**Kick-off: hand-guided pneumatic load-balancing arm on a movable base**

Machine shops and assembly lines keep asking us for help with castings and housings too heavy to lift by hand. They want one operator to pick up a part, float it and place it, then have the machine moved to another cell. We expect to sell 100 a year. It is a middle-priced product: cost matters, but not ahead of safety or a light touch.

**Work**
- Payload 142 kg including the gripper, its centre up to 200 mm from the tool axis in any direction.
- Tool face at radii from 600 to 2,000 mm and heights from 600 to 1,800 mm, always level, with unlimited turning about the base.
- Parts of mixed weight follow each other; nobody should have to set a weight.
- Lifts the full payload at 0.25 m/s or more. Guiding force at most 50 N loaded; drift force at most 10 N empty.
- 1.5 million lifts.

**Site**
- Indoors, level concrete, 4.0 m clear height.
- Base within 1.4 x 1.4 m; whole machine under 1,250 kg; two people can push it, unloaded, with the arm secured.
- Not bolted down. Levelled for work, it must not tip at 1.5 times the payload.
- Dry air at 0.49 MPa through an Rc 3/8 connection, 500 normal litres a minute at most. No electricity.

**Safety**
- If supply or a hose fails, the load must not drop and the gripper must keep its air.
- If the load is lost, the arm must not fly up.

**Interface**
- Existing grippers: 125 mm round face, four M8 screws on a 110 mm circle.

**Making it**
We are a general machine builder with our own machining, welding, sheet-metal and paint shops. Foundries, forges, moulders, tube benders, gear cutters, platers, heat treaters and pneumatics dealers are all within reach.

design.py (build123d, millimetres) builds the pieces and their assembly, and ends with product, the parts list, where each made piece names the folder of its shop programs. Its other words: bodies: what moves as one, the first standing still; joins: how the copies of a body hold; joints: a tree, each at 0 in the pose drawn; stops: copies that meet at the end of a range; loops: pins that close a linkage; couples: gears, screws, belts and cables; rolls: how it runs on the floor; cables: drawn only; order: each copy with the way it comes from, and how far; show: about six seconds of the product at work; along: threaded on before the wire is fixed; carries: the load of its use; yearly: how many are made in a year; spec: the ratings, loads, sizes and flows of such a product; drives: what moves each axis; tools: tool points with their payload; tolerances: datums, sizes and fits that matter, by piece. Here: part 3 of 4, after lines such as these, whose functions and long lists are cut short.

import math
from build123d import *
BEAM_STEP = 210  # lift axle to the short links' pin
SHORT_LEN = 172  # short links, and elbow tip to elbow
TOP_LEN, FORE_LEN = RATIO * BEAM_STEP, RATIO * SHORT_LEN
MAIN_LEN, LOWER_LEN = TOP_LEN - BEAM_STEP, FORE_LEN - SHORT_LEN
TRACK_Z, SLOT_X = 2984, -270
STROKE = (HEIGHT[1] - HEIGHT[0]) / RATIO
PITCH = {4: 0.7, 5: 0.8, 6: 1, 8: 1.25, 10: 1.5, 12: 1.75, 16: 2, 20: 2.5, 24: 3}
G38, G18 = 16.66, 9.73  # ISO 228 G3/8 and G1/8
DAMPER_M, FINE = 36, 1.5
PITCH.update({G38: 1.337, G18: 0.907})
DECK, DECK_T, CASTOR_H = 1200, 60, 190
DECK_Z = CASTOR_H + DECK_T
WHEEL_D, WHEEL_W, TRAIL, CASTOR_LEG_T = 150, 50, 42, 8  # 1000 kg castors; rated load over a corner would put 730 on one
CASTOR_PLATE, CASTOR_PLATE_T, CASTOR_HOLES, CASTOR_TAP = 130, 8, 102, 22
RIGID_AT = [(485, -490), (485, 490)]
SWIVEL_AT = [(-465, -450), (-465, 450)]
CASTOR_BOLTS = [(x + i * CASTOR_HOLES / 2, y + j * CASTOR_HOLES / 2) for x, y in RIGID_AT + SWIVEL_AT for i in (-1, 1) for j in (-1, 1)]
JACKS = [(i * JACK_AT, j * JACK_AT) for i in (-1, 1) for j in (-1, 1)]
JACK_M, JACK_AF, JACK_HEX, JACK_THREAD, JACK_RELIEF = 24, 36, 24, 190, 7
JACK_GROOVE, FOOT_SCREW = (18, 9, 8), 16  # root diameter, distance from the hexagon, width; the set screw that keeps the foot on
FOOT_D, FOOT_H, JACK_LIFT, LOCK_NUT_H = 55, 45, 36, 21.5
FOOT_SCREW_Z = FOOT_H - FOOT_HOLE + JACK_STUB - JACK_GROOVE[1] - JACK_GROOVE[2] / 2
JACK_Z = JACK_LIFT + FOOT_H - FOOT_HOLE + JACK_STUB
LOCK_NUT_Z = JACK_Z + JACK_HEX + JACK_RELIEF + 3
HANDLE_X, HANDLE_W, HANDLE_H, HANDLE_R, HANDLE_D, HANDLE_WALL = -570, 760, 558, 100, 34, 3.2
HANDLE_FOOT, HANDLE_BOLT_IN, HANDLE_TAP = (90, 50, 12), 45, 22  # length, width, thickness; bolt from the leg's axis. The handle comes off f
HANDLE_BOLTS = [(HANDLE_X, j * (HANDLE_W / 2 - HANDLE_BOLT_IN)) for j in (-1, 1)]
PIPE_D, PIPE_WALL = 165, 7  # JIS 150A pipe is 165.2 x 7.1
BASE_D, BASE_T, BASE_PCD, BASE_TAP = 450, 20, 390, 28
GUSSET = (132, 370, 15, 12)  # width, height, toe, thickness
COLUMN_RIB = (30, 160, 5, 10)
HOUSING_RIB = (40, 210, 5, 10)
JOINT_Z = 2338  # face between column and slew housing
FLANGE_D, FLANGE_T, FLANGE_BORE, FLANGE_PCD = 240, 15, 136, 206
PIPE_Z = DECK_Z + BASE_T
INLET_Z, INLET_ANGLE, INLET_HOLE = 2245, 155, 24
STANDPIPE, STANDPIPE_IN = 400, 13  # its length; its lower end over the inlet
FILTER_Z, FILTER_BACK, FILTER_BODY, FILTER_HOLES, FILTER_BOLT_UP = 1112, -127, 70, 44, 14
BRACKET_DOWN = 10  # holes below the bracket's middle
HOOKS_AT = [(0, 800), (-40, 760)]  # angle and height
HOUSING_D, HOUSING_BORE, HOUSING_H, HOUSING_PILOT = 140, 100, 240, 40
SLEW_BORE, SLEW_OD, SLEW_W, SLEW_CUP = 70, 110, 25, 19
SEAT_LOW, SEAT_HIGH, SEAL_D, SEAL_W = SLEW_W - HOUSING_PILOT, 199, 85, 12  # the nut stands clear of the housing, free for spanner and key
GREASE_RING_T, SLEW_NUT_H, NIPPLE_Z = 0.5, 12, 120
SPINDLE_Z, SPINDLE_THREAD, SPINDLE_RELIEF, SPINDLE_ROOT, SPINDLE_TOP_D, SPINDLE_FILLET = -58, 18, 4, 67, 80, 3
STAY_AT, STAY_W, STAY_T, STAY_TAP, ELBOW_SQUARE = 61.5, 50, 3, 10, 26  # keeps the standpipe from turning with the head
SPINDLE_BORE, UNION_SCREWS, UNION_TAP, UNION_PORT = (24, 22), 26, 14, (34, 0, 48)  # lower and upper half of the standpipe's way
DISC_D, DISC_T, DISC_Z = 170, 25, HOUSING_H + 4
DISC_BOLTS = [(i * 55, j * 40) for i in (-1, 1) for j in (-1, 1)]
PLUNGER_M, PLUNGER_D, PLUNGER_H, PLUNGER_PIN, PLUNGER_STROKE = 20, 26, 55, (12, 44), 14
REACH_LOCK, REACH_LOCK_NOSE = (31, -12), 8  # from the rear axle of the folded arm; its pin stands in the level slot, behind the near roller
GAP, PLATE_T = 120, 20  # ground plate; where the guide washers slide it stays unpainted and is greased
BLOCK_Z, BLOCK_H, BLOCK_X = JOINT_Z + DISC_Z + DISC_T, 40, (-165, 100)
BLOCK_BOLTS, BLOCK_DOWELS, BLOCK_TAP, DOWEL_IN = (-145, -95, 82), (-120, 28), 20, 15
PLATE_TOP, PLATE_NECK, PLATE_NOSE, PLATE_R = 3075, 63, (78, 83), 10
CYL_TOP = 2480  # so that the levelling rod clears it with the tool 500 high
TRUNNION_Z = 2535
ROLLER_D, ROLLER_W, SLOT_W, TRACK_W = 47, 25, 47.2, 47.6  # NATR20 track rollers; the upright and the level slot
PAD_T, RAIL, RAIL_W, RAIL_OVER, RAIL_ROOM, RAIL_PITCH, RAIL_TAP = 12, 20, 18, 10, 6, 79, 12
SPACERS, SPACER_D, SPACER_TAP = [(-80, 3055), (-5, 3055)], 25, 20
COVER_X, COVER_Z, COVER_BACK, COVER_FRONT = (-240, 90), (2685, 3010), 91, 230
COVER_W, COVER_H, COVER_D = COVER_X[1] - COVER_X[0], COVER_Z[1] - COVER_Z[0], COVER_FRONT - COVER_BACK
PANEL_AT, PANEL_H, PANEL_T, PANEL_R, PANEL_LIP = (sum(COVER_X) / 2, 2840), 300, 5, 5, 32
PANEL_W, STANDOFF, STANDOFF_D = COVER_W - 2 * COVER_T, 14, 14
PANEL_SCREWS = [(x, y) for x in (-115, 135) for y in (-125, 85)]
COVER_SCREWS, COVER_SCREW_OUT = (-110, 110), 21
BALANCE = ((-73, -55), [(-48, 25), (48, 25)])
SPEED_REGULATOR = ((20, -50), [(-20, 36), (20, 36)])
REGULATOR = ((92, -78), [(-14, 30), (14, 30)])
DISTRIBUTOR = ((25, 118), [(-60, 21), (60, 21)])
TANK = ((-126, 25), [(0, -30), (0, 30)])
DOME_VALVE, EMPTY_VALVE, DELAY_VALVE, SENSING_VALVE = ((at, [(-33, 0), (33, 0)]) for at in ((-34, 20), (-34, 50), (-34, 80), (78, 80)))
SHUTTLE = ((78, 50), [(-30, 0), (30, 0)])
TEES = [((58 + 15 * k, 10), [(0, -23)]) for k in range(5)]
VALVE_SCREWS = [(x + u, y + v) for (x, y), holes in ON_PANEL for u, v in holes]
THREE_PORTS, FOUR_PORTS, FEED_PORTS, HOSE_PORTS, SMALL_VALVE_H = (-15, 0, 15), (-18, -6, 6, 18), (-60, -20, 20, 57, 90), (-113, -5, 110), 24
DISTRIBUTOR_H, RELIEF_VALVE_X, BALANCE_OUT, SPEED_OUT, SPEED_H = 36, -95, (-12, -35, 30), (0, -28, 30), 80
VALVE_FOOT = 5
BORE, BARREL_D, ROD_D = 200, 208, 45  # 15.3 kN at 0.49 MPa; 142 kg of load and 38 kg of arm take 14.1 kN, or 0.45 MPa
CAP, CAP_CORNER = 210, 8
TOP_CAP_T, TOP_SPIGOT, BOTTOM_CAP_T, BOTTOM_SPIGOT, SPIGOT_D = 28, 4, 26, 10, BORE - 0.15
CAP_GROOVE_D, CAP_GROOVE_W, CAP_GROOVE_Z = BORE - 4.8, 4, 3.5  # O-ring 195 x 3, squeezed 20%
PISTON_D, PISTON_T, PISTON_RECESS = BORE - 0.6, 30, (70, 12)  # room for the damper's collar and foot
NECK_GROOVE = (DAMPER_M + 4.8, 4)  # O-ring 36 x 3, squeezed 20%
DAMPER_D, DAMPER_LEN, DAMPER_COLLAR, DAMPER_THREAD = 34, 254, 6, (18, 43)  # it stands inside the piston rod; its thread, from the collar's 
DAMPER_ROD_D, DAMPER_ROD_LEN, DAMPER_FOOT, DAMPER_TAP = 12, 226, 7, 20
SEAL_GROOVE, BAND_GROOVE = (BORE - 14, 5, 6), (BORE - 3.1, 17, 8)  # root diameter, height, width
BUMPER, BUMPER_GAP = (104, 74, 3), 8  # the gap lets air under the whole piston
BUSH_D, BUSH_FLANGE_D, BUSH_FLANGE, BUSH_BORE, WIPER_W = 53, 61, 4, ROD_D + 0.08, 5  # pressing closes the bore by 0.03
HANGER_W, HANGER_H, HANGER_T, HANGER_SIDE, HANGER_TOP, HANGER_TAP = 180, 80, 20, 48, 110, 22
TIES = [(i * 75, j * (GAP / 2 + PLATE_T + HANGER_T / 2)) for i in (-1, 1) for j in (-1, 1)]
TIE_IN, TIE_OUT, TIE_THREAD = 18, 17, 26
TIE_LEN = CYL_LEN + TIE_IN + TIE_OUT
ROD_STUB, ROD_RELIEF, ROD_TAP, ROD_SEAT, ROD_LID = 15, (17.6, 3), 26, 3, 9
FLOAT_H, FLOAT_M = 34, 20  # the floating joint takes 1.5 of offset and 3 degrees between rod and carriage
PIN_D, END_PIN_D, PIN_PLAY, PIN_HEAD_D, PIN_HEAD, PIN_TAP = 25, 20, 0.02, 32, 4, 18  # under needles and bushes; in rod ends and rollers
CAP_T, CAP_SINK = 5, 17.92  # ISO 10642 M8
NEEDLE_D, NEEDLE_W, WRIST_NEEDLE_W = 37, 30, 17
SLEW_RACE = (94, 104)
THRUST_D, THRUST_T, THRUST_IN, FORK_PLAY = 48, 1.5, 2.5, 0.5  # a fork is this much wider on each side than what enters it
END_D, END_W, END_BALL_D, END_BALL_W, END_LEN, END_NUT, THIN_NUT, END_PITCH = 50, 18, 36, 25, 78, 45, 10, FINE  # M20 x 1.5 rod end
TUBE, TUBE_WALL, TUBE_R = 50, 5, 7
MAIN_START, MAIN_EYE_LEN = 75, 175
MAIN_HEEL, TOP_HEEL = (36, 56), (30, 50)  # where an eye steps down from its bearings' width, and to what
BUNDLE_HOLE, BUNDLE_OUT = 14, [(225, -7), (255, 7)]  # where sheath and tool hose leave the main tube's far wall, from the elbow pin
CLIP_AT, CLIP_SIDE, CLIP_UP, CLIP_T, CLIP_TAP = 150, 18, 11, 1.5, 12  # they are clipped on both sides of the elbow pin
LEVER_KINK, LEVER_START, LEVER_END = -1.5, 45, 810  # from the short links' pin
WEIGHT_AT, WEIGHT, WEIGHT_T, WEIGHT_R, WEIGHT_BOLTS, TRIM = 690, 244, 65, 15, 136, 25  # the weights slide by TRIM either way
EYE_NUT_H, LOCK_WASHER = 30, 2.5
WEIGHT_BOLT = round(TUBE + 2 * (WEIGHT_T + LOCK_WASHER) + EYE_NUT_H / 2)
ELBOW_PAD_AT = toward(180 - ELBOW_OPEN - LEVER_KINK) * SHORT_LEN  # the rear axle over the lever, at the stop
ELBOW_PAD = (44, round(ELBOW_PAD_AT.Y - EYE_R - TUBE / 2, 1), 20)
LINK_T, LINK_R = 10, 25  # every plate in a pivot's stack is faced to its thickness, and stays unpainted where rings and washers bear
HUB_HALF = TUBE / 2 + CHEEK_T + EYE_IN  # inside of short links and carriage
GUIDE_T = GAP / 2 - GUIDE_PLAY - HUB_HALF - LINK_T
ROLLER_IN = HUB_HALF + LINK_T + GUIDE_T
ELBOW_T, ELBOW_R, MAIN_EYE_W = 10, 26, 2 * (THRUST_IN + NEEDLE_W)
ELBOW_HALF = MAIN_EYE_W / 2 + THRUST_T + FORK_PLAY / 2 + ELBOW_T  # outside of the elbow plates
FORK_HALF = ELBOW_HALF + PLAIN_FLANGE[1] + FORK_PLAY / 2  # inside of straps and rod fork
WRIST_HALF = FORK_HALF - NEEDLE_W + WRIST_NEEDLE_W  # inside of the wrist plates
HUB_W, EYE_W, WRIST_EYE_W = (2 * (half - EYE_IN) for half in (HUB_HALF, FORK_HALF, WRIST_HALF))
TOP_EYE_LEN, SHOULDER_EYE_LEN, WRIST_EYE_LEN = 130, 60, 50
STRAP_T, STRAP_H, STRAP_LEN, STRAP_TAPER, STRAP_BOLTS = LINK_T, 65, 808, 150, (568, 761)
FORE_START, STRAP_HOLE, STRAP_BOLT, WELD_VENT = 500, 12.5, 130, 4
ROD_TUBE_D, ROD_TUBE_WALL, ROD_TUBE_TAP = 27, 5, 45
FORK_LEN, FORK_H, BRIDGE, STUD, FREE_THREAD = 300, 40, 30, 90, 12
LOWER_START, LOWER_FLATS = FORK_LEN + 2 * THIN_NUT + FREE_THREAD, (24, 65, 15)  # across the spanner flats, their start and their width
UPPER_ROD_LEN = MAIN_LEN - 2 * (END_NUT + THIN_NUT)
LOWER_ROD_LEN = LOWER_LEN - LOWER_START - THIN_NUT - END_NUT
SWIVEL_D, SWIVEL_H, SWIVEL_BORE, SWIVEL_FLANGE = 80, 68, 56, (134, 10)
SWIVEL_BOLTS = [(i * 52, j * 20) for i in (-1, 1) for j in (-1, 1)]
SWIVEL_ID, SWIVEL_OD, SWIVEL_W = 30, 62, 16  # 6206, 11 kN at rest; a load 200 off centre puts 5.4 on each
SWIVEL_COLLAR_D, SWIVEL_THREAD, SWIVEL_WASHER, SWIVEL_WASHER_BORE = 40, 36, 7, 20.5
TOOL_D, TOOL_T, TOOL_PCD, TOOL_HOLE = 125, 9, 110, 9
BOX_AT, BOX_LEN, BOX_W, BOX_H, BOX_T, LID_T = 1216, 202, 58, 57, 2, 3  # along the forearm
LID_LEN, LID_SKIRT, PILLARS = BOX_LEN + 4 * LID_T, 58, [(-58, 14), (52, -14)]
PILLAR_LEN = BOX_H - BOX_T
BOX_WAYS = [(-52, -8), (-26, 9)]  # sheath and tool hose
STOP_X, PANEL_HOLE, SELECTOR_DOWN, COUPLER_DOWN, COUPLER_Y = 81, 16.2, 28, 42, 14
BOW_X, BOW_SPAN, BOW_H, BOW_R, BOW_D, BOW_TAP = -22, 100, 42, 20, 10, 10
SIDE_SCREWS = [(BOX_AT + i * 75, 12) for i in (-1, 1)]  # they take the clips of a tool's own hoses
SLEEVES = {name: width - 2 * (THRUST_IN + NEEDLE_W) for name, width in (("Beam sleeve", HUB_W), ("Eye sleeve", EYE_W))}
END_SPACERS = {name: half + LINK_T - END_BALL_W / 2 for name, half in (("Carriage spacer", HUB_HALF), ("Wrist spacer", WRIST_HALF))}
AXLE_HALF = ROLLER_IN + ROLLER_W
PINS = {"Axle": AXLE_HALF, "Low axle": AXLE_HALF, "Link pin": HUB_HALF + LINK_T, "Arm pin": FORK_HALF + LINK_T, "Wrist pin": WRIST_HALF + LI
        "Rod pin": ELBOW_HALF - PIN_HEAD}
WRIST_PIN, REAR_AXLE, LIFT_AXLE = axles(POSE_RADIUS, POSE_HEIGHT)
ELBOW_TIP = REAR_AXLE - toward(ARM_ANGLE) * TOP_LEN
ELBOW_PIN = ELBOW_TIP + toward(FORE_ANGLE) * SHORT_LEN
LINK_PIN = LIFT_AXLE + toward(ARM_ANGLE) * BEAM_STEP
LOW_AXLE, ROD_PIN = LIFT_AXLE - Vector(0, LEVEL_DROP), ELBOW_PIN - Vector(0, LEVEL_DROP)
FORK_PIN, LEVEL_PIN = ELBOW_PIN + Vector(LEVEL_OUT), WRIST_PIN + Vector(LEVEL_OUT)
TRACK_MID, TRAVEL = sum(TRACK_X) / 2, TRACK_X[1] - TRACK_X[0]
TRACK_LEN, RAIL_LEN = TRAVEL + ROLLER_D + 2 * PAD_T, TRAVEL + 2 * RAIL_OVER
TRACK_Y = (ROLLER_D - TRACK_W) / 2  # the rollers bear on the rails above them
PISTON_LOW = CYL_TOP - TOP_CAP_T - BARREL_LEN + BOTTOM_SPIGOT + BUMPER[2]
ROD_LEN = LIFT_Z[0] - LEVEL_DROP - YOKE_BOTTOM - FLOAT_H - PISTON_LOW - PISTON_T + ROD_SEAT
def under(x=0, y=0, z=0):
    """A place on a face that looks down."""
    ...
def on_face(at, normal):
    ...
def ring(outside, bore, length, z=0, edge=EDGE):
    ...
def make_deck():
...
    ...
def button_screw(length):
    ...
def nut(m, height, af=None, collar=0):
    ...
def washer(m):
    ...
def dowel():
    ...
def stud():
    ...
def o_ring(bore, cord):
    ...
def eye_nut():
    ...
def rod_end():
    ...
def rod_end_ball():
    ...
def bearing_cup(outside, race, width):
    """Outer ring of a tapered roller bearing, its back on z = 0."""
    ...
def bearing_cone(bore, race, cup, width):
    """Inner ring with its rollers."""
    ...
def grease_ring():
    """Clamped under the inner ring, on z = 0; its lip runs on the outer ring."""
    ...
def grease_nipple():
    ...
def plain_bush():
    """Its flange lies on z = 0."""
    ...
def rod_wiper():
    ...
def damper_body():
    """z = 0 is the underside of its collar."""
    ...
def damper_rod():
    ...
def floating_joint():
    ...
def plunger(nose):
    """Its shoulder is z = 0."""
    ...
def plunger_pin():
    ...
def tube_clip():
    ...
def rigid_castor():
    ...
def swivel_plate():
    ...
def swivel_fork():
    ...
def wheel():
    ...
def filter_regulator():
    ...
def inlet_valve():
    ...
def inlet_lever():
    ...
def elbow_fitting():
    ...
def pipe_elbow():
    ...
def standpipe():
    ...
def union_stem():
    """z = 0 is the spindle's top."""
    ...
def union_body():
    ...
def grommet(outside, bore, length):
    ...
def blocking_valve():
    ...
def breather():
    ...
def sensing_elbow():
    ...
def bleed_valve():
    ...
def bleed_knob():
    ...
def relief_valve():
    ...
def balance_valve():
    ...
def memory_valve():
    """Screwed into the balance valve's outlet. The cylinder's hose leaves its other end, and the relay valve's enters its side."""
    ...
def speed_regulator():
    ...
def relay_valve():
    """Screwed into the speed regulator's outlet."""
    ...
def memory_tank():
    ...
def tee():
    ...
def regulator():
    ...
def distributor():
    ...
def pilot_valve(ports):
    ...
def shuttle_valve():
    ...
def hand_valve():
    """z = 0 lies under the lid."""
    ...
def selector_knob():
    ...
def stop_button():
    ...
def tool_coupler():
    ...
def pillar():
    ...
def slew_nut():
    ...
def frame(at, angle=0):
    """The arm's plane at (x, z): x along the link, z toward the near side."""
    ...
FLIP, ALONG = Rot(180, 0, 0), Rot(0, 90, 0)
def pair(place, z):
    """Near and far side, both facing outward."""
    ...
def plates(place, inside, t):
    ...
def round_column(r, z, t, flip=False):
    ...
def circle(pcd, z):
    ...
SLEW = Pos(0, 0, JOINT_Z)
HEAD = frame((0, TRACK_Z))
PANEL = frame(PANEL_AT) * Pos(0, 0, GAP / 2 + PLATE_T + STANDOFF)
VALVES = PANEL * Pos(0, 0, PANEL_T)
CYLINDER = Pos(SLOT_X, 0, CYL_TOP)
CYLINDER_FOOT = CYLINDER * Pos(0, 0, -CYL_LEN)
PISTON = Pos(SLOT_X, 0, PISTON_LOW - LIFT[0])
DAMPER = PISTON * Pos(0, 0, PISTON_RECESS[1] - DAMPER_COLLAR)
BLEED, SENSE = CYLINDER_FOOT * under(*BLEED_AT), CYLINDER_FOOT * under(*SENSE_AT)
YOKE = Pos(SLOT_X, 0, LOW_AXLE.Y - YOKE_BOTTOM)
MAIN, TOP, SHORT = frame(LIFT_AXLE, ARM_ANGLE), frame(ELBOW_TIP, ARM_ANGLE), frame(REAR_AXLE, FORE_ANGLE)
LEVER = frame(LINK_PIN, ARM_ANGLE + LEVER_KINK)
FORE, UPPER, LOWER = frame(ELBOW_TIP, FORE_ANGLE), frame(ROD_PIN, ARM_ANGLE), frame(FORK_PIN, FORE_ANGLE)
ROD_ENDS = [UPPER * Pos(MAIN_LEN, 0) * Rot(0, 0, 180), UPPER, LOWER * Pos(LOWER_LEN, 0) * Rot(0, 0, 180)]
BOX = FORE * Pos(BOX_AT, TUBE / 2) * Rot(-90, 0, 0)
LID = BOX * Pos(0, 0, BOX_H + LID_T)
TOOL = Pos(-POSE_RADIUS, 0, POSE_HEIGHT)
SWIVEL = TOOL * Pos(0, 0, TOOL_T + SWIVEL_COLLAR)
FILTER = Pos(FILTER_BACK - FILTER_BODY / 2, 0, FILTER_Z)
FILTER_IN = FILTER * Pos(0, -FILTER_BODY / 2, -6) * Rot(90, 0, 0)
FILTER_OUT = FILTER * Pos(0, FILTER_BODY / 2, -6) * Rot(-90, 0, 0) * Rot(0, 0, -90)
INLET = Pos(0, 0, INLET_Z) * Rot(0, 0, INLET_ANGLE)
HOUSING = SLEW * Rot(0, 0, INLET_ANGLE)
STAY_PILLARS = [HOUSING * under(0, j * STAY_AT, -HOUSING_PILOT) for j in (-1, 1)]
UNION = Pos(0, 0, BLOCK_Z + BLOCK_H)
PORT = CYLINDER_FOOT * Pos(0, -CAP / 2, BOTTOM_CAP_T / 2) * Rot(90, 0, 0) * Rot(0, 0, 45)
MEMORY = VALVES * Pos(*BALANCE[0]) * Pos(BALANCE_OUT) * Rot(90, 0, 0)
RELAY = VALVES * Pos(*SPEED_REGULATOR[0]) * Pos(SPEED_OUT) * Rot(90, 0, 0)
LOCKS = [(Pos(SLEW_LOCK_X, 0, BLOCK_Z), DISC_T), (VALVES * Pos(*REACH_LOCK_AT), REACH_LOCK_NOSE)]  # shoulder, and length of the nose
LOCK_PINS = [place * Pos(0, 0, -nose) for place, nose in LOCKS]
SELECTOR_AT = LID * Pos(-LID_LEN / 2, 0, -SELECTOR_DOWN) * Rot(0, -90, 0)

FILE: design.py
COUPLERS = [LID * Pos(LID_LEN / 2, j * COUPLER_Y, -COUPLER_DOWN) * ALONG for j in (1, -1)]
MAIN_CLIP = MAIN * under(CLIP_AT - MAIN_LEN, CLIP_SIDE, -MAIN_HEEL[1] / 2)
CLIPS = [MAIN_CLIP * Pos(0, 0, STANDOFF), FORE * Pos(SHORT_LEN + CLIP_AT, -CLIP_SIDE, -FORK_HALF - STRAP_T) * Rot(0, 180, 0)]
HOOKS = [Rot(0, 0, a) * Pos(PIPE_D / 2 - PIPE_WALL, 0, z) for a, z in HOOKS_AT]
# Pins in their order, and the pivots that run on needle bearings, with the width of their eye
PIVOTS = [(REAR_AXLE, "Axle"), (LIFT_AXLE, "Axle"), (LOW_AXLE, "Low axle"), (LINK_PIN, "Link pin"), (ELBOW_TIP, "Arm pin"), (ELBOW_PIN, "Arm pin"),
          (WRIST_PIN, "Wrist pin"), (LEVEL_PIN, "Level pin"), (FORK_PIN, "Arm pin"), (ROD_PIN, "Rod pin")]
CAPS = [frame(at) * Pos(0, 0, PINS[kind]) for at, kind in PIVOTS] + [frame(at) * under(z=-AXLE_HALF) for at, _ in PIVOTS[:3]]
NEEDLED = [(REAR_AXLE, HUB_W), (LIFT_AXLE, HUB_W), (LINK_PIN, HUB_W), (ELBOW_TIP, EYE_W), (ELBOW_PIN, MAIN_EYE_W), (WRIST_PIN, WRIST_EYE_W)]
EYE_FACES = [p for at, width in NEEDLED for p in pair(frame(at), width / 2)]
ROLLERS = [p for at, _ in PIVOTS[:3] for p in pair(frame(at), ROLLER_IN)]
SLEW_BEARINGS = [SLEW * Pos(0, 0, SEAT_HIGH), SLEW * Pos(0, 0, SEAT_LOW) * FLIP]
SWIVEL_BEARINGS = [SWIVEL, SWIVEL * Pos(0, 0, SWIVEL_H - SWIVEL_W)]
WHEELS = [*RIGID_AT, *[(x - TRAIL, y) for x, y in SWIVEL_AT]]
BLOCK_ROW = BLOCK_Z + BLOCK_H / 2
OUTSIDE = GAP / 2 + PLATE_T


def copies(places, piece):
    return [place * piece for place in places]


def pins_of(name):
    return [frame(at) * Pos(0, 0, -PINS[name]) for at, kind in PIVOTS if kind == name]


def middle(points, name):
    return [frame(at) * Pos(0, 0, -SLEEVES[name] / 2) for at in points]


if __name__ == "__main__":
    assembly = Compound(children=[
        Pos(0, 0, CASTOR_H) * make_deck(),  # Deck-1
        Pos(HANDLE_X, 0, DECK_Z + HANDLE_FOOT[2]) * Rot(0, 0, 90) * make_push_handle(),  # Push handle-1
        *copies([Pos(HANDLE_X, 0, DECK_Z) * Rot(0, 0, a) * Pos(-HANDLE_W / 2, 0) for a in (90, -90)], make_handle_foot()),  # Handle foot
        *copies([Pos(x, y, DECK_Z + HANDLE_FOOT[2]) for x, y in HANDLE_BOLTS], hex_bolt(12, 30)),  # Handle bolt
        *copies([Pos(x, y) for x, y in RIGID_AT], rigid_castor()),  # Rigid castor
        *copies([Pos(x, y) for x, y in SWIVEL_AT], swivel_plate()),  # Swivel castor plate
        *copies([Pos(x, y) for x, y in SWIVEL_AT], swivel_fork()),  # Swivel castor fork
        *copies([Pos(x, y, WHEEL_D / 2) * Rot(90, 0, 0) for x, y in WHEELS[:2]], wheel()),  # Rigid castor wheel
        *copies([Pos(x, y, WHEEL_D / 2) * Rot(90, 0, 0) for x, y in WHEELS[2:]], wheel()),  # Swivel castor wheel
        *copies([under(x, y, CASTOR_H - CASTOR_PLATE_T) for x, y in CASTOR_BOLTS], hex_bolt(10, 25)),  # Castor bolt
        *copies([Pos(x, y, JACK_Z) for x, y in JACKS], make_jack_screw()),  # Jack screw
        *copies([Pos(x, y, JACK_LIFT) for x, y in JACKS], make_jack_foot()),  # Jack foot
        *copies([on_face((x, y + JACK_GROOVE[0] / 2 + 0.5 + FOOT_SCREW, JACK_LIFT + FOOT_SCREW_Z), (0, 1, 0)) for x, y in JACKS], set_screw(6, FOOT_SCREW)),  # Foot screw
        *copies([Pos(x, y, LOCK_NUT_Z) for x, y in JACKS], nut(JACK_M, LOCK_NUT_H)),  # Jack lock nut
        Pos(0, 0, DECK_Z) * make_foot_plate(),  # Foot plate-1
        Pos(0, 0, PIPE_Z) * Rot(0, 0, INLET_ANGLE) * make_column_pipe(),  # Column pipe-1
        *copies(round_column(PIPE_D / 2, PIPE_Z, GUSSET[3]), make_foot_gusset()),  # Foot gusset
        *copies(round_column(PIPE_D / 2, JOINT_Z - FLANGE_T, COLUMN_RIB[3], True), make_column_rib()),  # Column rib
        *copies([SLEW * Pos(0, 0, -FLANGE_T), SLEW], make_slew_flange()),  # Slew flange
        *copies(circle(BASE_PCD, PIPE_Z), washer(20)),  # Foot washer
        *copies(circle(BASE_PCD, PIPE_Z + 3), hex_bolt(20, 45)),  # Foot bolt
        Pos(FILTER_BACK, 0, FILTER_Z + FILTER_BOLT_UP + BRACKET_DOWN) * Rot(90, 0, 0) * ALONG * make_filter_bracket(),  # Filter bracket-1
        HOOKS[0] * make_hose_hook(),  # Hose hook-1
        HOOKS[1] * make_spanner_hook(),  # Spanner hook-1
        FILTER * filter_regulator(),  # Filter regulator-1
        *copies([FILTER * on_face((-FILTER_BODY / 2, i * FILTER_HOLES / 2, FILTER_BOLT_UP), (-1, 0, 0)) for i in (-1, 1)], cap_screw(5, 75)),  # Filter screw
        FILTER_IN * inlet_valve(),  # Inlet valve-1
        FILTER_IN * Pos(0, 14, 26) * Rot(-90, 0, 0) * Rot(0, 0, -90) * inlet_lever(),  # Inlet lever-1
        FILTER_OUT * elbow_fitting(),  # Hose elbow-1
        INLET * Pos(PIPE_D / 2, 0) * ALONG * grommet(INLET_HOLE, 16, 9),  # Grommet-1
        UNION * union_body(),  # Union body-1
        UNION * union_stem(),  # Union stem-1
        *copies([UNION * Pos(0, j * UNION_SCREWS, STANDOFF + 5) for j in (-1, 1)], cap_screw(6, 30)),  # Union screw
        Pos(0, 0, INLET_Z + STANDPIPE_IN) * standpipe(),  # Standpipe-1
        INLET * pipe_elbow(),  # Pipe elbow-1
        HOUSING * Pos(0, 0, -HOUSING_PILOT - PILLAR_LEN - STAY_T) * make_pipe_stay(),  # Pipe stay-1
        *copies([p * Pos(0, 0, PILLAR_LEN + STAY_T) for p in STAY_PILLARS], button_screw(10)),  # Stay screw
        HOUSING * make_slew_housing(),  # Slew housing-1
        HOUSING * Pos(HOUSING_D / 2, 0, NIPPLE_Z) * ALONG * grease_nipple(),  # Grease nipple-1
        *copies(round_column(HOUSING_D / 2, JOINT_Z + FLANGE_T, HOUSING_RIB[3]), make_housing_rib()),  # Housing rib
        *copies(circle(FLANGE_PCD, JOINT_Z + FLANGE_T), hex_bolt(16, 50)),  # Flange bolt
        *copies([p * FLIP for p in circle(FLANGE_PCD, JOINT_Z - FLANGE_T)], nut(16, 14.8)),  # Flange nut
        *copies(SLEW_BEARINGS, bearing_cup(SLEW_OD, SLEW_RACE, SLEW_CUP)),  # Slew bearing cup
        *copies(SLEW_BEARINGS, bearing_cone(SLEW_BORE, SLEW_RACE, SLEW_CUP, SLEW_W)),  # Slew bearing cone
        SLEW * Pos(0, 0, HOUSING_H - SEAL_W) * ring(SLEW_OD, SEAL_D, SEAL_W, edge=1),  # Slew seal-1
        SLEW * Pos(0, 0, -HOUSING_PILOT) * grease_ring(),  # Grease ring-1
        SLEW * Pos(0, 0, -HOUSING_PILOT - GREASE_RING_T - SLEW_NUT_H) * slew_nut(),  # Slew nut-1
        SLEW * Pos(0, 0, SPINDLE_Z) * make_spindle(),  # Spindle-1
        Pos(0, 0, BLOCK_Z) * make_head_base(),  # Head base-1
        *copies([Pos(x, y, BLOCK_Z + BLOCK_H) for x, y in DISC_BOLTS], cap_screw(16, 60)),  # Head screw
        LOCKS[0][0] * plunger(DISC_T),  # Slew lock-1
        LOCK_PINS[0] * plunger_pin(),  # Slew lock pin-1
        LOCKS[1][0] * plunger(REACH_LOCK_NOSE),  # Reach lock-1
        LOCK_PINS[1] * plunger_pin(),  # Reach lock pin-1
        *copies(plates(HEAD, GAP / 2, PLATE_T), make_side_plate()),  # Side plate
        *copies([p for x in BLOCK_BOLTS for p in pair(frame((x, BLOCK_ROW)), OUTSIDE)], hex_bolt(12, 35)),  # Plate bolt
        *copies([p for x in BLOCK_DOWELS for p in pair(frame((x, BLOCK_ROW)), GAP / 2 - DOWEL_IN)], dowel()),  # Plate dowel
        *copies([Pos(TRACK_MID, j * (GAP + PLATE_T) / 2, TRACK_Z + ROLLER_D / 2) for j in (-1, 1)], make_rail()),  # Rail
        *copies([Pos(TRACK_MID + k * RAIL_PITCH, j * (GAP + PLATE_T) / 2, PLATE_TOP) for j in (-1, 1) for k in (-1, 0, 1)], cap_screw(6, 55)),  # Rail screw
        *copies([p * Rot(0, 0, a) * Pos(TRACK_LEN / 2 - PAD_T, 0) for p in plates(HEAD * Pos(TRACK_MID, TRACK_Y), GAP / 2, PLATE_T) for a in (180, 0)], make_stop_pad()),  # Stop pad
        *copies([frame(at) * Pos(0, 0, -GAP / 2) for at in SPACERS], make_head_spacer()),  # Head spacer
        *copies([p for at in SPACERS for p in pair(frame(at), OUTSIDE)], hex_bolt(10, 35)),  # Spacer bolt
        *copies([PANEL * Pos(x, y, -STANDOFF) for x, y in PANEL_SCREWS] + [UNION * Pos(0, j * UNION_SCREWS) for j in (-1, 1)] + [MAIN_CLIP], make_standoff()),  # Standoff
        PANEL * make_valve_panel(),  # Valve panel-1
        *copies([VALVES * Pos(x, y) for x, y in PANEL_SCREWS], cap_screw(6, 30)),  # Panel screw
        VALVES * Pos(*BALANCE[0]) * balance_valve(),  # Balance valve-1
        MEMORY * memory_valve(),  # Memory valve-1
        VALVES * Pos(*REGULATOR[0]) * regulator(),  # Regulator-1
        VALVES * Pos(*DISTRIBUTOR[0]) * distributor(),  # Distributor-1
        VALVES * Pos(*DISTRIBUTOR[0]) * Pos(RELIEF_VALVE_X, 0, DISTRIBUTOR_H) * relief_valve(),  # Relief valve-1
        VALVES * Pos(*SENSING_VALVE[0]) * pilot_valve(THREE_PORTS),  # Sensing valve-1
        VALVES * Pos(*SPEED_REGULATOR[0]) * speed_regulator(),  # Speed regulator-1
        RELAY * relay_valve(),  # Relay valve-1
        VALVES * Pos(*DOME_VALVE[0]) * pilot_valve(THREE_PORTS),  # Dome valve-1
        VALVES * Pos(*DELAY_VALVE[0]) * pilot_valve(THREE_PORTS),  # Delay valve-1
        VALVES * Pos(*TANK[0]) * memory_tank(),  # Memory tank-1
        *copies([VALVES * Pos(*at) for at, _ in TEES], tee()),  # Tee
        VALVES * Pos(*EMPTY_VALVE[0]) * pilot_valve(FOUR_PORTS),  # Empty valve-1
        VALVES * Pos(*SHUTTLE[0]) * shuttle_valve(),  # Shuttle valve-1
        *copies([VALVES * Pos(x, y, VALVE_FOOT) for x, y in VALVE_SCREWS], cap_screw(5, 10)),  # Valve screw
        frame((PANEL_AT[0], COVER_Z[0])) * Pos(0, 0, COVER_FRONT) * Rot(0, 180, 0) * make_valve_cover(),  # Valve cover-1
        *copies([PANEL * on_face((i * COVER_W / 2, y, COVER_SCREW_OUT), (i, 0, 0)) for i in (-1, 1) for y in COVER_SCREWS], button_screw(8)),  # Cover screw
        CYLINDER * FLIP * make_top_cap(),  # Top cap-1
        CYLINDER_FOOT * Pos(0, 0, BOTTOM_CAP_T) * make_barrel(),  # Barrel-1
        CYLINDER_FOOT * make_bottom_cap(),  # Bottom cap-1
        CYLINDER_FOOT * Pos(0, 0, BOTTOM_CAP_T + CAP_GROOVE_Z + CAP_GROOVE_W / 2) * o_ring(195, 3),  # Cap O-ring-1
        CYLINDER * under(z=BUSH_FLANGE - TOP_CAP_T - TOP_SPIGOT) * make_rod_bush(),  # Rod bush-1
        CYLINDER * rod_wiper(),  # Rod wiper-1
        *copies([Pos(SLOT_X, 0, z) for z in (PISTON_LOW - BUMPER[2], PISTON_LOW + PISTON_T + STROKE)], make_bumper()),  # Bumper
        PISTON * make_piston(),  # Piston-1
        PISTON * ring(BORE + 1.8, SEAL_GROOVE[0], SEAL_GROOVE[2] - 0.6, SEAL_GROOVE[1] + 0.3, 1.5),  # Piston seal-1
        PISTON * ring(BORE - 0.08, BAND_GROOVE[0], BAND_GROOVE[2] - 0.2, BAND_GROOVE[1] + 0.1, 0.3),  # Guide ring-1
        PISTON * Pos(0, 0, PISTON_T - ROD_SEAT) * make_piston_rod(),  # Piston rod-1
        PISTON * Pos(0, 0, PISTON_RECESS[1] + NECK_GROOVE[1] / 2) * o_ring(DAMPER_M, 3),  # Neck O-ring-1
        DAMPER * damper_body(),  # Damper body-1
        CYLINDER_FOOT * Pos(0, 0, BOTTOM_CAP_T + BOTTOM_SPIGOT) * damper_rod(),  # Damper rod-1
        *copies([CYLINDER_FOOT * Pos(x, y, -TIE_OUT) for x, y in TIES], make_tie_rod()),  # Tie rod
        *copies([CYLINDER_FOOT * under(x, y) for x, y in TIES], washer(12)),  # Tie washer
        *copies([CYLINDER_FOOT * under(x, y, -2.5) for x, y in TIES], nut(12, 10.8)),  # Tie nut
        *copies(plates(frame((SLOT_X, CYL_TOP)), OUTSIDE, HANGER_T), make_hanger()),  # Hanger
        *copies(pair(frame((SLOT_X, TRUNNION_Z)), OUTSIDE + HANGER_T), washer(16)),  # Hanger washer
        *copies(pair(frame((SLOT_X, TRUNNION_Z)), OUTSIDE + HANGER_T + 3), cap_screw(16, 40)),  # Hanger screw
        PORT * blocking_valve(),  # Blocking valve-1
        BLEED * bleed_valve(),  # Bleed valve-1
        BLEED * Pos(0, 0, 22.2) * bleed_knob(),  # Bleed knob-1
        SENSE * sensing_elbow(),  # Sensing elbow-1
        CYLINDER * on_face((0, -CAP / 2, -TOP_CAP_T / 2), (0, -1, 0)) * breather(),  # Breather-1
        YOKE * make_carriage_block(),  # Carriage block-1

        *copies([frame(LIFT_AXLE) * Rot(0, a, 0) * Pos(0, 0, HUB_HALF) for a in (0, 180)], make_carriage_cheek()),  # Carriage cheek
        YOKE * Pos(0, 0, -FLOAT_H) * floating_joint(),  # Floating joint-1
        *copies([frame(REAR_AXLE), frame(LIFT_AXLE)], make_axle()),  # Axle
        frame(LOW_AXLE) * make_low_axle(),  # Low axle-1
        *copies(pins_of("Link pin"), make_link_pin()),  # Link pin
        *copies(pins_of("Arm pin"), make_arm_pin()),  # Arm pin
        *copies(pins_of("Wrist pin"), make_wrist_pin()),  # Wrist pin
        *copies(pins_of("Level pin"), make_level_pin()),  # Level pin
        *copies(pins_of("Rod pin"), make_rod_pin()),  # Rod pin
        *copies(CAPS, make_pin_cap()),  # Pin cap
        *copies([p * Pos(0, 0, CAP_T) for p in CAPS], sunk_screw()),  # Cap screw
        *copies([p * Pos(0, 0, -GUIDE_T) for p in ROLLERS], make_guide_washer()),  # Guide washer
        *copies(ROLLERS, ring(32, END_PIN_D, ROLLER_W)),  # Roller inner ring
        *copies(ROLLERS, ring(ROLLER_D, 32, ROLLER_W - 1, 0.5)),  # Roller
        *copies([p * Pos(0, 0, -THRUST_IN - NEEDLE_W) for p in EYE_FACES[:-2]], ring(NEEDLE_D, PIN_D + 0.02, NEEDLE_W, edge=0.3)),  # Needle bearing
        *copies([p * Pos(0, 0, -THRUST_IN - WRIST_NEEDLE_W) for p in EYE_FACES[-2:]], ring(NEEDLE_D, PIN_D + 0.02, WRIST_NEEDLE_W, edge=0.3)),  # Wrist bearing
        *copies(EYE_FACES, make_thrust_ring()),  # Thrust ring
        *copies(middle([REAR_AXLE, LIFT_AXLE, LINK_PIN], "Beam sleeve"), make_beam_sleeve()),  # Beam sleeve
        *copies(middle([ELBOW_TIP, WRIST_PIN], "Eye sleeve"), make_eye_sleeve()),  # Eye sleeve
        *copies(pair(frame(LOW_AXLE), END_BALL_W / 2), make_carriage_spacer()),  # Carriage spacer
        *copies(pair(frame(ROD_PIN), ELBOW_HALF - ELBOW_T), make_elbow_spacer()),  # Elbow spacer
        *copies(pair(frame(LEVEL_PIN), END_BALL_W / 2), make_wrist_spacer()),  # Wrist spacer
        *copies([p for at in (ELBOW_PIN, FORK_PIN) for p in pair(frame(at), ELBOW_HALF)], plain_bush()),  # Elbow bush
        MAIN * Pos(MAIN_EYE_LEN - MAIN_LEN, 0) * make_main_tube(),  # Main tube-1
        MAIN * Pos(-MAIN_LEN, 0) * make_main_eye(),  # Main eye-1
        *copies(pair(MAIN, TUBE / 2), make_main_cheek()),  # Main cheek
        *copies([MAIN, MAIN * Pos(BEAM_STEP, 0)], make_main_boss()),  # Main boss
        *copies(CLIPS, tube_clip()),  # Tube clip
        CLIPS[0] * Pos(0, 0, CLIP_T) * cap_screw(6, 25),  # Long clip screw-1
        CLIPS[1] * Pos(0, 0, CLIP_T) * cap_screw(6, 10),  # Clip screw-1
        LEVER * Pos(LEVER_START, 0) * make_lever(),  # Lever-1
        LEVER * Pos(ELBOW_PAD_AT.X, TUBE / 2, -ELBOW_PAD[2] / 2) * make_elbow_pad(),  # Elbow pad-1
        *copies(pair(LEVER * Pos(WEIGHT_AT, 0), TUBE / 2), make_counterweight()),  # Counterweight
        *copies([LEVER * Pos(WEIGHT_AT + i * WEIGHT_BOLTS / 2, 0) * FLIP * Pos(0, 0, TUBE / 2 + WEIGHT_T + LOCK_WASHER) for i in (-1, 1)], hex_bolt(12, WEIGHT_BOLT)),  # Weight bolt
        *copies([LEVER * Pos(WEIGHT_AT + i * WEIGHT_BOLTS / 2, 0, TUBE / 2 + WEIGHT_T + LOCK_WASHER + EYE_NUT_H) * Rot(0, 0, 45) for i in (-1, 1)], eye_nut()),  # Eye nut
        *copies([p for i in (-1, 1) for p in pair(LEVER * Pos(WEIGHT_AT + i * WEIGHT_BOLTS / 2, 0), TUBE / 2 + WEIGHT_T)], ring(25.4, 13, LOCK_WASHER, edge=0.1)),  # Lock washer
        *copies(plates(SHORT, HUB_HALF, LINK_T), make_short_link()),  # Short link
        TOP * make_top_eye(),  # Top eye-1
        TOP * Pos(TOP_EYE_LEN, 0) * make_top_tube(),  # Top tube-1
        TOP * Pos(TOP_LEN, 0) * Rot(0, 0, 180) * make_shoulder_eye(),  # Shoulder eye-1
        *copies(plates(FORE, FORK_HALF, STRAP_T), make_forearm_strap()),  # Forearm strap
        FORE * Pos(FORE_START, 0) * make_forearm_tube(),  # Forearm tube-1
        *copies([p for x in STRAP_BOLTS for p in pair(FORE * Pos(x, 0), TUBE / 2)], make_packer()),  # Packer
        *copies([FORE * Pos(x, 0, -TUBE / 2) for x in STRAP_BOLTS], make_crush_sleeve()),  # Crush sleeve
        FORE * Pos(FORE_LEN, 0) * Rot(0, 0, 180) * make_wrist_eye(),  # Wrist eye-1
        *copies([FORE * Pos(x, 0, FORK_HALF + STRAP_T) for x in STRAP_BOLTS], hex_bolt(12, STRAP_BOLT)),  # Strap bolt
        *copies([FORE * under(x, 0, -FORK_HALF - STRAP_T) for x in STRAP_BOLTS], nut(12, 10.8, collar=3.6)),  # Strap nut
        frame(ELBOW_PIN) * Pos(0, 0, ELBOW_HALF - ELBOW_T) * make_near_elbow_plate(),  # Near elbow plate-1
        frame(ELBOW_PIN) * FLIP * Pos(0, 0, ELBOW_HALF - ELBOW_T) * make_far_elbow_plate(),  # Far elbow plate-1
        UPPER * Pos(END_NUT + THIN_NUT, 0) * ALONG * make_upper_rod(),  # Upper rod-1
        LOWER * Pos(LOWER_START, 0) * ALONG * make_lower_rod(),  # Lower rod-1
        *copies(ROD_ENDS, rod_end()),  # Rod end
        *copies(ROD_ENDS, rod_end_ball()),  # Rod end ball
        *copies([p * Pos(END_NUT, 0) * ALONG for p in ROD_ENDS], nut(20, THIN_NUT)),  # Rod nut
        *copies([LOWER * Pos(x, 0) * ALONG for x in (FORK_LEN, LOWER_START - THIN_NUT)], nut(20, THIN_NUT)),  # Fork nut
        *copies(plates(LOWER, FORK_HALF, LINK_T), make_fork_bar()),  # Fork bar
        LOWER * Pos(FORK_LEN - BRIDGE, 0) * ALONG * Rot(0, 0, 90) * make_fork_bridge(),  # Fork bridge-1
        LOWER * Pos(FORK_LEN - BRIDGE + 2 + STUD, 0) * ALONG * stud(),  # Fork stud-1
        *copies(plates(frame(WRIST_PIN), WRIST_HALF, LINK_T), make_wrist_plate()),  # Wrist plate
        SWIVEL * Pos(0, 0, SWIVEL_H) * make_wrist_floor(),  # Wrist floor-1
        SWIVEL * make_swivel_housing(),  # Swivel housing-1
        *copies([SWIVEL * under(x, y, SWIVEL_H - SWIVEL_FLANGE[1]) for x, y in SWIVEL_BOLTS], hex_bolt(10, 25)),  # Swivel bolt
        *copies(SWIVEL_BEARINGS, ring(SWIVEL_OD, 42, SWIVEL_W, edge=1)),  # Swivel bearing outer ring
        *copies(SWIVEL_BEARINGS, ring(42, SWIVEL_ID, SWIVEL_W, edge=1)),  # Swivel bearing inner ring
        SWIVEL * Pos(0, 0, SWIVEL_W) * make_swivel_sleeve(),  # Swivel sleeve-1
        TOOL * Pos(0, 0, TOOL_T) * make_swivel_spindle(),  # Swivel spindle-1
        SWIVEL * Pos(0, 0, SWIVEL_H) * make_swivel_washer(),  # Swivel washer-1
        SWIVEL * Pos(0, 0, SWIVEL_H + SWIVEL_WASHER) * nut(20, 16.9, collar=5.1),  # Swivel nut-1
        TOOL * make_tool_flange(),  # Tool flange-1
        BOX * make_control_box(),  # Control box-1
        *copies([BOX * Pos(x, y, BOX_T) for x, y in BOX_WAYS] + [MAIN * under(x - MAIN_LEN, y, -TUBE / 2) for x, y in BUNDLE_OUT], grommet(BUNDLE_HOLE, 10, BOX_T + TUBE_WALL)),  # Sheath grommet
        *copies([FORE * Pos(x, y, TUBE / 2) for x, y in SIDE_SCREWS], button_screw(6)),  # Side screw
        LID * FLIP * make_control_lid(),  # Control lid-1
        *copies([BOX * Pos(x, y, BOX_T) for x, y in PILLARS] + STAY_PILLARS, pillar()),  # Pillar
        *copies([LID * Pos(x, y) for x, y in PILLARS] + [LID * under(BOW_X + i * BOW_SPAN / 2, 0, -LID_T) for i in (-1, 1)], button_screw(10)),  # Lid screw
        LID * Pos(BOW_X, 0) * make_control_bow(),  # Control bow-1
        SELECTOR_AT * Pos(0, 0, -LID_T) * hand_valve(),  # Selector valve-1
        SELECTOR_AT * Pos(0, 0, 10 - LID_T) * selector_knob(),  # Selector knob-1
        LID * Pos(STOP_X, 0, -LID_T) * hand_valve(),  # Stop valve-1
        LID * Pos(STOP_X, 0, 10 - LID_T) * stop_button(),  # Stop button-1
        COUPLERS[0] * tool_coupler(),  # Tool coupler-1
        COUPLERS[1] * tool_coupler(),  # Signal coupler-1
        *copies([SELECTOR_AT, LID * Pos(STOP_X, 0)] + [p * under(z=-LID_T) for p in COUPLERS], nut(16, 4, af=19)),  # Panel nut
    ])

# ---------------------------------------------------------------- Product
BLUE, ZINC, ALU = "#3f7de2 paint", "zinc steel", "#deded8 aluminium"
S235, S355, C45, CRMO, FREE = "mild steel S235", "structural steel S355", "steel C45", "alloy steel 42CrMo4", "free-cutting steel 11SMnPb30"
CASE, AL, BRONZE, DC01, NBR = "case-hardening steel 16MnCr5", "aluminium 6061-T6", "phosphor bronze", "steel DC01", "rubber NBR"
MADE = {
    (S235, BLUE): ["Deck", "Push handle", "Handle foot", "Foot plate", "Column pipe", "Foot gusset", "Column rib", "Housing rib", "Filter bracket", "Hose hook", "Spanner hook", "Counterweight", "Packer",
                   "Upper rod", "Lower rod", "Fork bar", "Fork bridge", "Wrist plate", "Wrist floor", "Swivel housing", "Head spacer"],
    (S355, BLUE): ["Slew flange", "Slew housing", "Head base", "Side plate", "Hanger", "Carriage block", "Carriage cheek", "Main tube", "Main eye", "Main cheek", "Main boss", "Lever",
                   "Short link", "Top eye", "Top tube", "Shoulder eye", "Forearm strap", "Forearm tube", "Wrist eye", "Near elbow plate", "Far elbow plate", "Tool flange"],
    (S355, "steel"): ["Swivel spindle", "Crush sleeve"],
    (C45, BLUE): ["Spindle"],
    (C45, ZINC): ["Jack screw", "Tie rod"],
    (C45, "steel"): ["Rail"],
    (C45, "chrome"): ["Piston rod"],
    (CASE, "steel"): ["Axle"],
    (CASE, ZINC): ["Link pin", "Arm pin", "Wrist pin"],
    (CRMO, ZINC): ["Low axle", "Level pin", "Rod pin"],
    (FREE, ZINC): ["Jack foot", "Standoff", "Pin cap", "Swivel sleeve", "Swivel washer", "Elbow spacer", *END_SPACERS, *SLEEVES],
    (AL, ALU): ["Top cap", "Bottom cap", "Barrel", "Piston"],
    (BRONZE, "bronze"): ["Rod bush", "Guide washer", "Thrust ring"],
    (NBR, "black rubber"): ["Stop pad", "Elbow pad", "Bumper"],
    (DC01, BLUE): ["Valve cover"],
    (S235, ZINC): ["Control lid", "Pipe stay"],
    (S235, "#24262c paint"): ["Valve panel", "Control box", "Control bow"],
}
# Screws are class 8.8, unless their name says otherwise. The strap bolts grip on unpainted faces
STANDARD = {
    "Handle bolt": "ISO4017 M12x30", "Castor bolt": "ISO4017 M10x25", "Jack lock nut": "ISO4032 M24", "Foot screw": "ISO4026 M6x16", "Foot washer": "ISO7089 M20", "Foot bolt": "ISO4017 M20x45", "Filter screw": "ISO4762 M5x75",
    "Flange bolt": "ISO4017 M16x50", "Flange nut": "ISO4032 M16", "Stay screw": "ISO7380 M5x10", "Union screw": "ISO4762 M6x30", "Head screw": "ISO4762 M16x60", "Plate bolt": "ISO4017 M12x35",
    "Rail screw": "ISO4762 M6x55", "Spacer bolt": "ISO4017 M10x35", "Panel screw": "ISO4762 M6x30", "Valve screw": "ISO4762 M5x10", "Cover screw": "ISO7380 M5x8",
    "Cap O-ring": "ORING 195x3", "Neck O-ring": "ORING 36x3", "Tie washer": "ISO7089 M12", "Tie nut": "ISO4032 M12", "Hanger washer": "ISO7089 M16", "Hanger screw": "ISO4762 M16x40",
    "Cap screw": "ISO10642 M8x20", "Long clip screw": "ISO4762 M6x25", "Clip screw": "ISO4762 M6x10", "Rod nut": "ISO4035 M20x1.5", "Fork nut": "ISO4035 M20", "Fork stud": "ROD M20x90",
    "Swivel bolt": "ISO4017 M10x25", "Lid screw": "ISO7380 M5x10", "Side screw": "ISO7380 M5x6",
}
BRIGHT = ["Cap screw", "Hanger screw", "Swivel bolt", "Side screw", "Lid screw", "Rod nut", "Fork nut"]


def thread(male, d, start, end, pitch=None):
    """Along z if the ends are numbers."""
    start, end = ([0, 0, p] if isinstance(p, (int, float)) else list(p) for p in (start, end))
    return {"male": male, "d": d, "pitch": pitch or PITCH[d], "from": start, "to": end}


def unit(name, material, finish, grams, *threads):
    return {"bought": name, "material": material, "finish": finish, "grams": grams, **({"threads": list(threads)} if threads else {})}


RIGID, SWIVELLING = "heavy-duty rigid castor, cast nylon wheel 150 x 50, 1000 kg", "heavy-duty swivel castor, cast nylon wheel 150 x 50, 1000 kg"
BALL_VALVE, ROTARY = "lockable venting ball valve G3/8 to Rc3/8", "flanged rotary air union Rc3/8 to 16 x 12 hose, with a 3.2 mm side port, 10 bar"
SELECTOR, STOP = "spring-centred up/down pilot valve, proportional, 3.2 mm push-in", "3/2 latching mushroom stop valve, twin outlet, 3.2 mm push-in"
SLEW_BEARING, SWIVEL_BEARING = "tapered roller bearing 32014, 70 x 110 x 25", "sealed ball bearing 6206-2RS, 30 x 62 x 16"
SAFETY_DAMPER = "hydraulic safety damper with soft-closing overspeed valve and end cushions, stroke 194, 20 kN both ways, free to 80 mm/s, then slows to 5 mm/s in 0.5 s"
SLEW_PLUNGER, REACH_PLUNGER = (f"air-released indexing plunger M20 x 1.5 x {nose}, sprung out, hardened pin 12, stroke 14, 3.2 mm push-in" for _, nose in LOCKS)
BLEEDER = "quarter-turn bleed valve G1/8, 1 mm orifice"
TRACK_ROLLER, ROD_END = "sealed needle track roller NATR20, 20 x 47 x 25", "rod end bearing SA20T/K, 20 bore, M20 x 1.5 male"
UNITS = {
    "Rigid castor": unit(RIGID, "steel", ZINC, 2200), "Rigid castor wheel": unit(RIGID, "PA6", "#3c62d8 plastic", 900),
    "Swivel castor plate": unit(SWIVELLING, "steel", ZINC, 1700), "Swivel castor fork": unit(SWIVELLING, "steel", ZINC, 1900),
    "Swivel castor wheel": unit(SWIVELLING, "PA6", "#3c62d8 plastic", 900),
    "Filter regulator": unit("lockable filter-regulator G3/8 with gauge, 0.5 to 7 bar, 3000 l/min", "aluminium", "#e4e4e0 paint", 800,
                             *[thread(False, G38, (0, i * FILTER_BODY / 2, -6), (0, i * (FILTER_BODY / 2 - 12), -6)) for i in (-1, 1)]),
    "Inlet valve": unit(BALL_VALVE, "brass", "chrome", 150, thread(True, G38, 0, -10), thread(False, G38, 52, 40)),
    "Inlet lever": unit(BALL_VALVE, "steel", "black plastic", 20),
    "Hose elbow": unit("hose elbow G3/8 to 16 x 12", "brass", "chrome", 90, thread(True, G38, 0, -9)),
    "Grommet": unit("rubber grommet 24 x 16", "rubber", "black rubber", 5),
    "Tube clip": unit("P-clip 19 x 14 for M6", "steel", ZINC, 12),
    "Sheath grommet": unit("rubber grommet 14 x 10", "rubber", "black rubber", 2),
    "Union body": unit(ROTARY, "aluminium", "aluminium", 160), "Union stem": unit(ROTARY, "steel", "steel", 80, thread(False, G38, 1, 12)),
    "Standpipe": unit("galvanised long nipple R3/8 x 400", "steel", ZINC, 340, thread(True, G38, 0, 14), thread(True, G38, STANDPIPE, STANDPIPE - 14)),
    "Pipe elbow": unit("square hose elbow Rc3/8 to 16 x 12", "brass", "brass", 160, thread(False, G38, STANDPIPE_IN + 10, STANDPIPE_IN - 2)),
    "Grease ring": unit("Nilos sealing ring 32014 XAV", "steel", ZINC, 25),
    "Grease nipple": unit("grease nipple DIN 71412 A, M6", "steel", ZINC, 3, thread(True, 6, 0, -5.5)),
    "Slew bearing cup": unit(SLEW_BEARING, "steel", "steel", 300), "Slew bearing cone": unit(SLEW_BEARING, "steel", "steel", 540),
    "Slew seal": unit("radial shaft seal 85 x 110 x 12", "rubber NBR", "black rubber", 80),
    "Slew nut": unit("self-locking shaft nut KMK14, M70 x 2", "steel", "steel", 240, thread(False, SLEW_BORE, 0, SLEW_NUT_H, 2)),
    "Balance valve": unit("pilot-operated precision regulator G3/8 with silencer, 1 to 1, 2000 l/min, sealed dome with 3.2 mm push-in", "aluminium", "aluminium", 900,
                          thread(False, G38, BALANCE_OUT, Vector(BALANCE_OUT) + Vector(0, 12))),
    "Memory valve": unit("air-piloted 3/2 changeover seat valve G3/8, 2000 l/min, 16 mm hose ports, pilot 3.2 mm push-in", "aluminium", "aluminium", 150, thread(True, G38, 0, -10)),
    "Speed regulator": unit("positive-bias air volume booster G3/8, bias 0 to 1 bar, 2000 l/min, 16 mm hose port, pilot 3.2 mm push-in", "aluminium", "aluminium", 600,
                            thread(False, G38, SPEED_OUT, Vector(SPEED_OUT) + Vector(0, 12))),
    "Relay valve": unit("air-piloted 3/3 proportional seat valve G3/8, shut at centre, opens from 1.5 bar, 2000 l/min, with exhaust throttle, 16 mm hose port, pilots 3.2 mm push-in",
                        "aluminium", "aluminium", 260, thread(True, G38, 0, -10)),
    "Regulator": unit("precision regulator with gauge, 3.2 mm push-in", "aluminium", "#e4e4e0 paint", 250),
    "Distributor": unit("air distributor block: three 16 mm hose ports, one G3/8, one 8 mm and four 3.2 mm push-in", "aluminium", "aluminium", 260,
                        thread(False, G38, (RELIEF_VALVE_X, 0, DISTRIBUTOR_H), (RELIEF_VALVE_X, 0, DISTRIBUTOR_H - 12))),
    "Relief valve": unit("sealed safety relief valve G3/8, 5.2 bar", "brass", "brass", 110, thread(True, G38, 0, -10)),
    "Sensing valve": unit("adjustable pressure-sensing valve, 3.2 mm push-in", "aluminium", "aluminium", 110),
    "Delay valve": unit("air-piloted 3/2 off-delay valve, normally open, shuts at 0.5 bar, 0.1 to 5 s, 3.2 mm push-in", "aluminium", "aluminium", 110),
    "Dome valve": unit("air-piloted 2/2 seat valve, normally open, 3.2 mm push-in", "aluminium", "aluminium", 100),
    "Empty valve": unit("air-piloted 3/2 seat valve, 3.2 mm push-in", "aluminium", "aluminium", 100),
    "Shuttle valve": unit("shuttle valve, 3.2 mm push-in", "aluminium", "aluminium", 60),
    "Memory tank": unit("air reservoir 50 cm3, 10 bar, two 3.2 mm push-in ports", "aluminium", "aluminium", 70),
    "Tee": unit("three-way junction with a fixing lug, 3.2 mm push-in", "PBT-GF30", "black plastic", 8),
    "Sensing elbow": unit("swivel elbow G1/8 with a 1 mm orifice, 3.2 mm push-in", "brass", "chrome", 15, thread(True, G18, 0, -7)),
    "Blocking valve": unit("pilot-operated blocking valve G3/8, 1700 l/min, 16 mm hose port, pilot 3.2 mm push-in", "brass", "chrome", 170, thread(True, G38, 0, -10)),
    "Slew lock": unit(SLEW_PLUNGER, "steel", ZINC, 190, thread(True, PLUNGER_M, 0, -DISC_T, FINE)), "Slew lock pin": unit(SLEW_PLUNGER, "steel", "steel", 40),
    "Reach lock": unit(REACH_PLUNGER, "steel", ZINC, 160, thread(True, PLUNGER_M, 0, -REACH_LOCK_NOSE, FINE)), "Reach lock pin": unit(REACH_PLUNGER, "steel", "steel", 40),
    "Bleed valve": unit(BLEEDER, "brass", "chrome", 30, thread(True, G18, 0, -8)), "Bleed knob": unit(BLEEDER, "brass", "chrome", 12),
    "Breather": unit("sintered breather G3/8", "bronze", "bronze", 35, thread(True, G38, 0, -9)),
    "Damper body": unit(SAFETY_DAMPER, "steel", "steel", 900, thread(True, DAMPER_M, *DAMPER_THREAD, FINE)),
    "Damper rod": unit(SAFETY_DAMPER, "steel", "chrome", 260, thread(True, 12, 0, 2 - DAMPER_TAP)),
    "Floating joint": unit("short floating joint M20 x 1.5, 28 kN", "steel", ZINC, 360, thread(False, FLOAT_M, 0, ROD_STUB + 2, FINE), thread(True, FLOAT_M, FLOAT_H, FLOAT_H + 20, FINE)),
    "Rod wiper": unit("press-in rod wiper 45 x 53 x 5", "rubber NBR", "black rubber", 8),
    "Piston seal": unit("low-friction piston seal 200 x 186, PTFE-faced NBR", "rubber NBR", "black rubber", 28),
    "Guide ring": {**unit("split PTFE piston guide strip 8 x 1.5", "PTFE", "brown plastic", 15), "flexible": True},
    "Roller": unit(TRACK_ROLLER, "steel", "steel", 170), "Roller inner ring": unit(TRACK_ROLLER, "steel", "steel", 80),
    "Needle bearing": unit("sealed needle roller bearing RNA6904UU, 25 x 37 x 30", "steel", "steel", 95),
    "Wrist bearing": unit("sealed needle roller bearing RNA4904-2RS, 25 x 37 x 17", "steel", "steel", 56),
    "Elbow bush": unit("flanged PTFE-lined bush 25 x 28 x 11.5", "steel", "steel", 14),
    "Swivel bearing outer ring": unit(SWIVEL_BEARING, "steel", "steel", 135), "Swivel bearing inner ring": unit(SWIVEL_BEARING, "steel", "steel", 65),
    "Swivel nut": unit("self-locking nut ISO 7040 M20, class 8", "steel", ZINC, 65, thread(False, 20, 0, 22)),
    "Strap bolt": unit(f"hexagon bolt ISO 4014 M12 x {STRAP_BOLT}, class 10.9", "steel", ZINC, 130, thread(True, 12, 36 - STRAP_BOLT, -STRAP_BOLT)),
    "Strap nut": unit("self-locking nut ISO 7040 M12, class 10", "steel", ZINC, 18, thread(False, 12, 0, 14.4)),
    "Weight bolt": unit(f"hexagon bolt DIN 931 M12 x {WEIGHT_BOLT}, class 8.8", "steel", ZINC, 180, thread(True, 12, 36 - WEIGHT_BOLT, -WEIGHT_BOLT)),
    "Plate dowel": unit("hardened dowel ISO 8734, 10 m6 x 30", "steel", "steel", 18),
    "Eye nut": unit("lifting eye nut M12, eye 30 x 54", "steel", ZINC, 160, thread(False, 12, -EYE_NUT_H, 15 - EYE_NUT_H)),
    "Lock washer": unit("wedge-locking washer pair M12, 13 x 25.4", "steel", ZINC, 8),
    "Rod end": unit(ROD_END, "steel", ZINC, 320, thread(True, 20, (32, 0, 0), (END_LEN, 0, 0), END_PITCH)), "Rod end ball": unit(ROD_END, "steel", "steel", 100),
    "Pillar": unit("hexagon spacer M5, male and female", "steel", ZINC, 22, thread(True, 5, 0, -7), thread(False, 5, PILLAR_LEN, PILLAR_LEN - 12)),
    "Selector valve": unit(SELECTOR, "aluminium", "aluminium", 80, thread(True, 16, 0, 10, 1)), "Selector knob": unit(SELECTOR, "PA6", "black plastic", 8),
    "Stop valve": unit(STOP, "aluminium", "aluminium", 80, thread(True, 16, 0, 10, 1)), "Stop button": unit(STOP, "PA6", "#d0281e plastic", 10),
    "Tool coupler": unit("self-sealing bulkhead air coupler M16 x 1 with non-return valve, 8 mm push-in", "brass", "chrome", 70, thread(True, 16, 0, -10, 1)),
    "Signal coupler": unit("bulkhead air coupler M16 x 1, 3.2 mm push-in", "brass", "chrome", 70, thread(True, 16, 0, -10, 1)),
    "Panel nut": unit("panel nut M16 x 1", "brass", "chrome", 4, thread(False, 16, 0, 4, 1)),
}
PLANNED_THREADS = {
    "Deck": [thread(False, JACK_M, (x, y, 0), (x, y, DECK_T)) for x, y in JACKS],
    "Jack screw": [thread(True, JACK_M, JACK_HEX + JACK_RELIEF, JACK_HEX + JACK_THREAD)],
    "Tie rod": [thread(True, 12, 0, TIE_THREAD), thread(True, 12, TIE_LEN - TIE_THREAD, TIE_LEN)],
    "Hanger": [thread(False, 12, (x, 0, HANGER_T / 2), (x, HANGER_TAP, HANGER_T / 2)) for x, _ in TIES[::2]],
    **{name: [thread(False, 20, 0, ROD_TUBE_TAP, pitch), thread(False, 20, length, length - ROD_TUBE_TAP, END_PITCH)]
       for name, length, pitch in (("Upper rod", UPPER_ROD_LEN, END_PITCH), ("Lower rod", LOWER_ROD_LEN, None))},
    "Piston rod": [thread(False, DAMPER_M, 0, ROD_TAP, FINE), thread(True, FLOAT_M, ROD_LEN + ROD_RELIEF[1], ROD_LEN + ROD_STUB, FINE)],
}
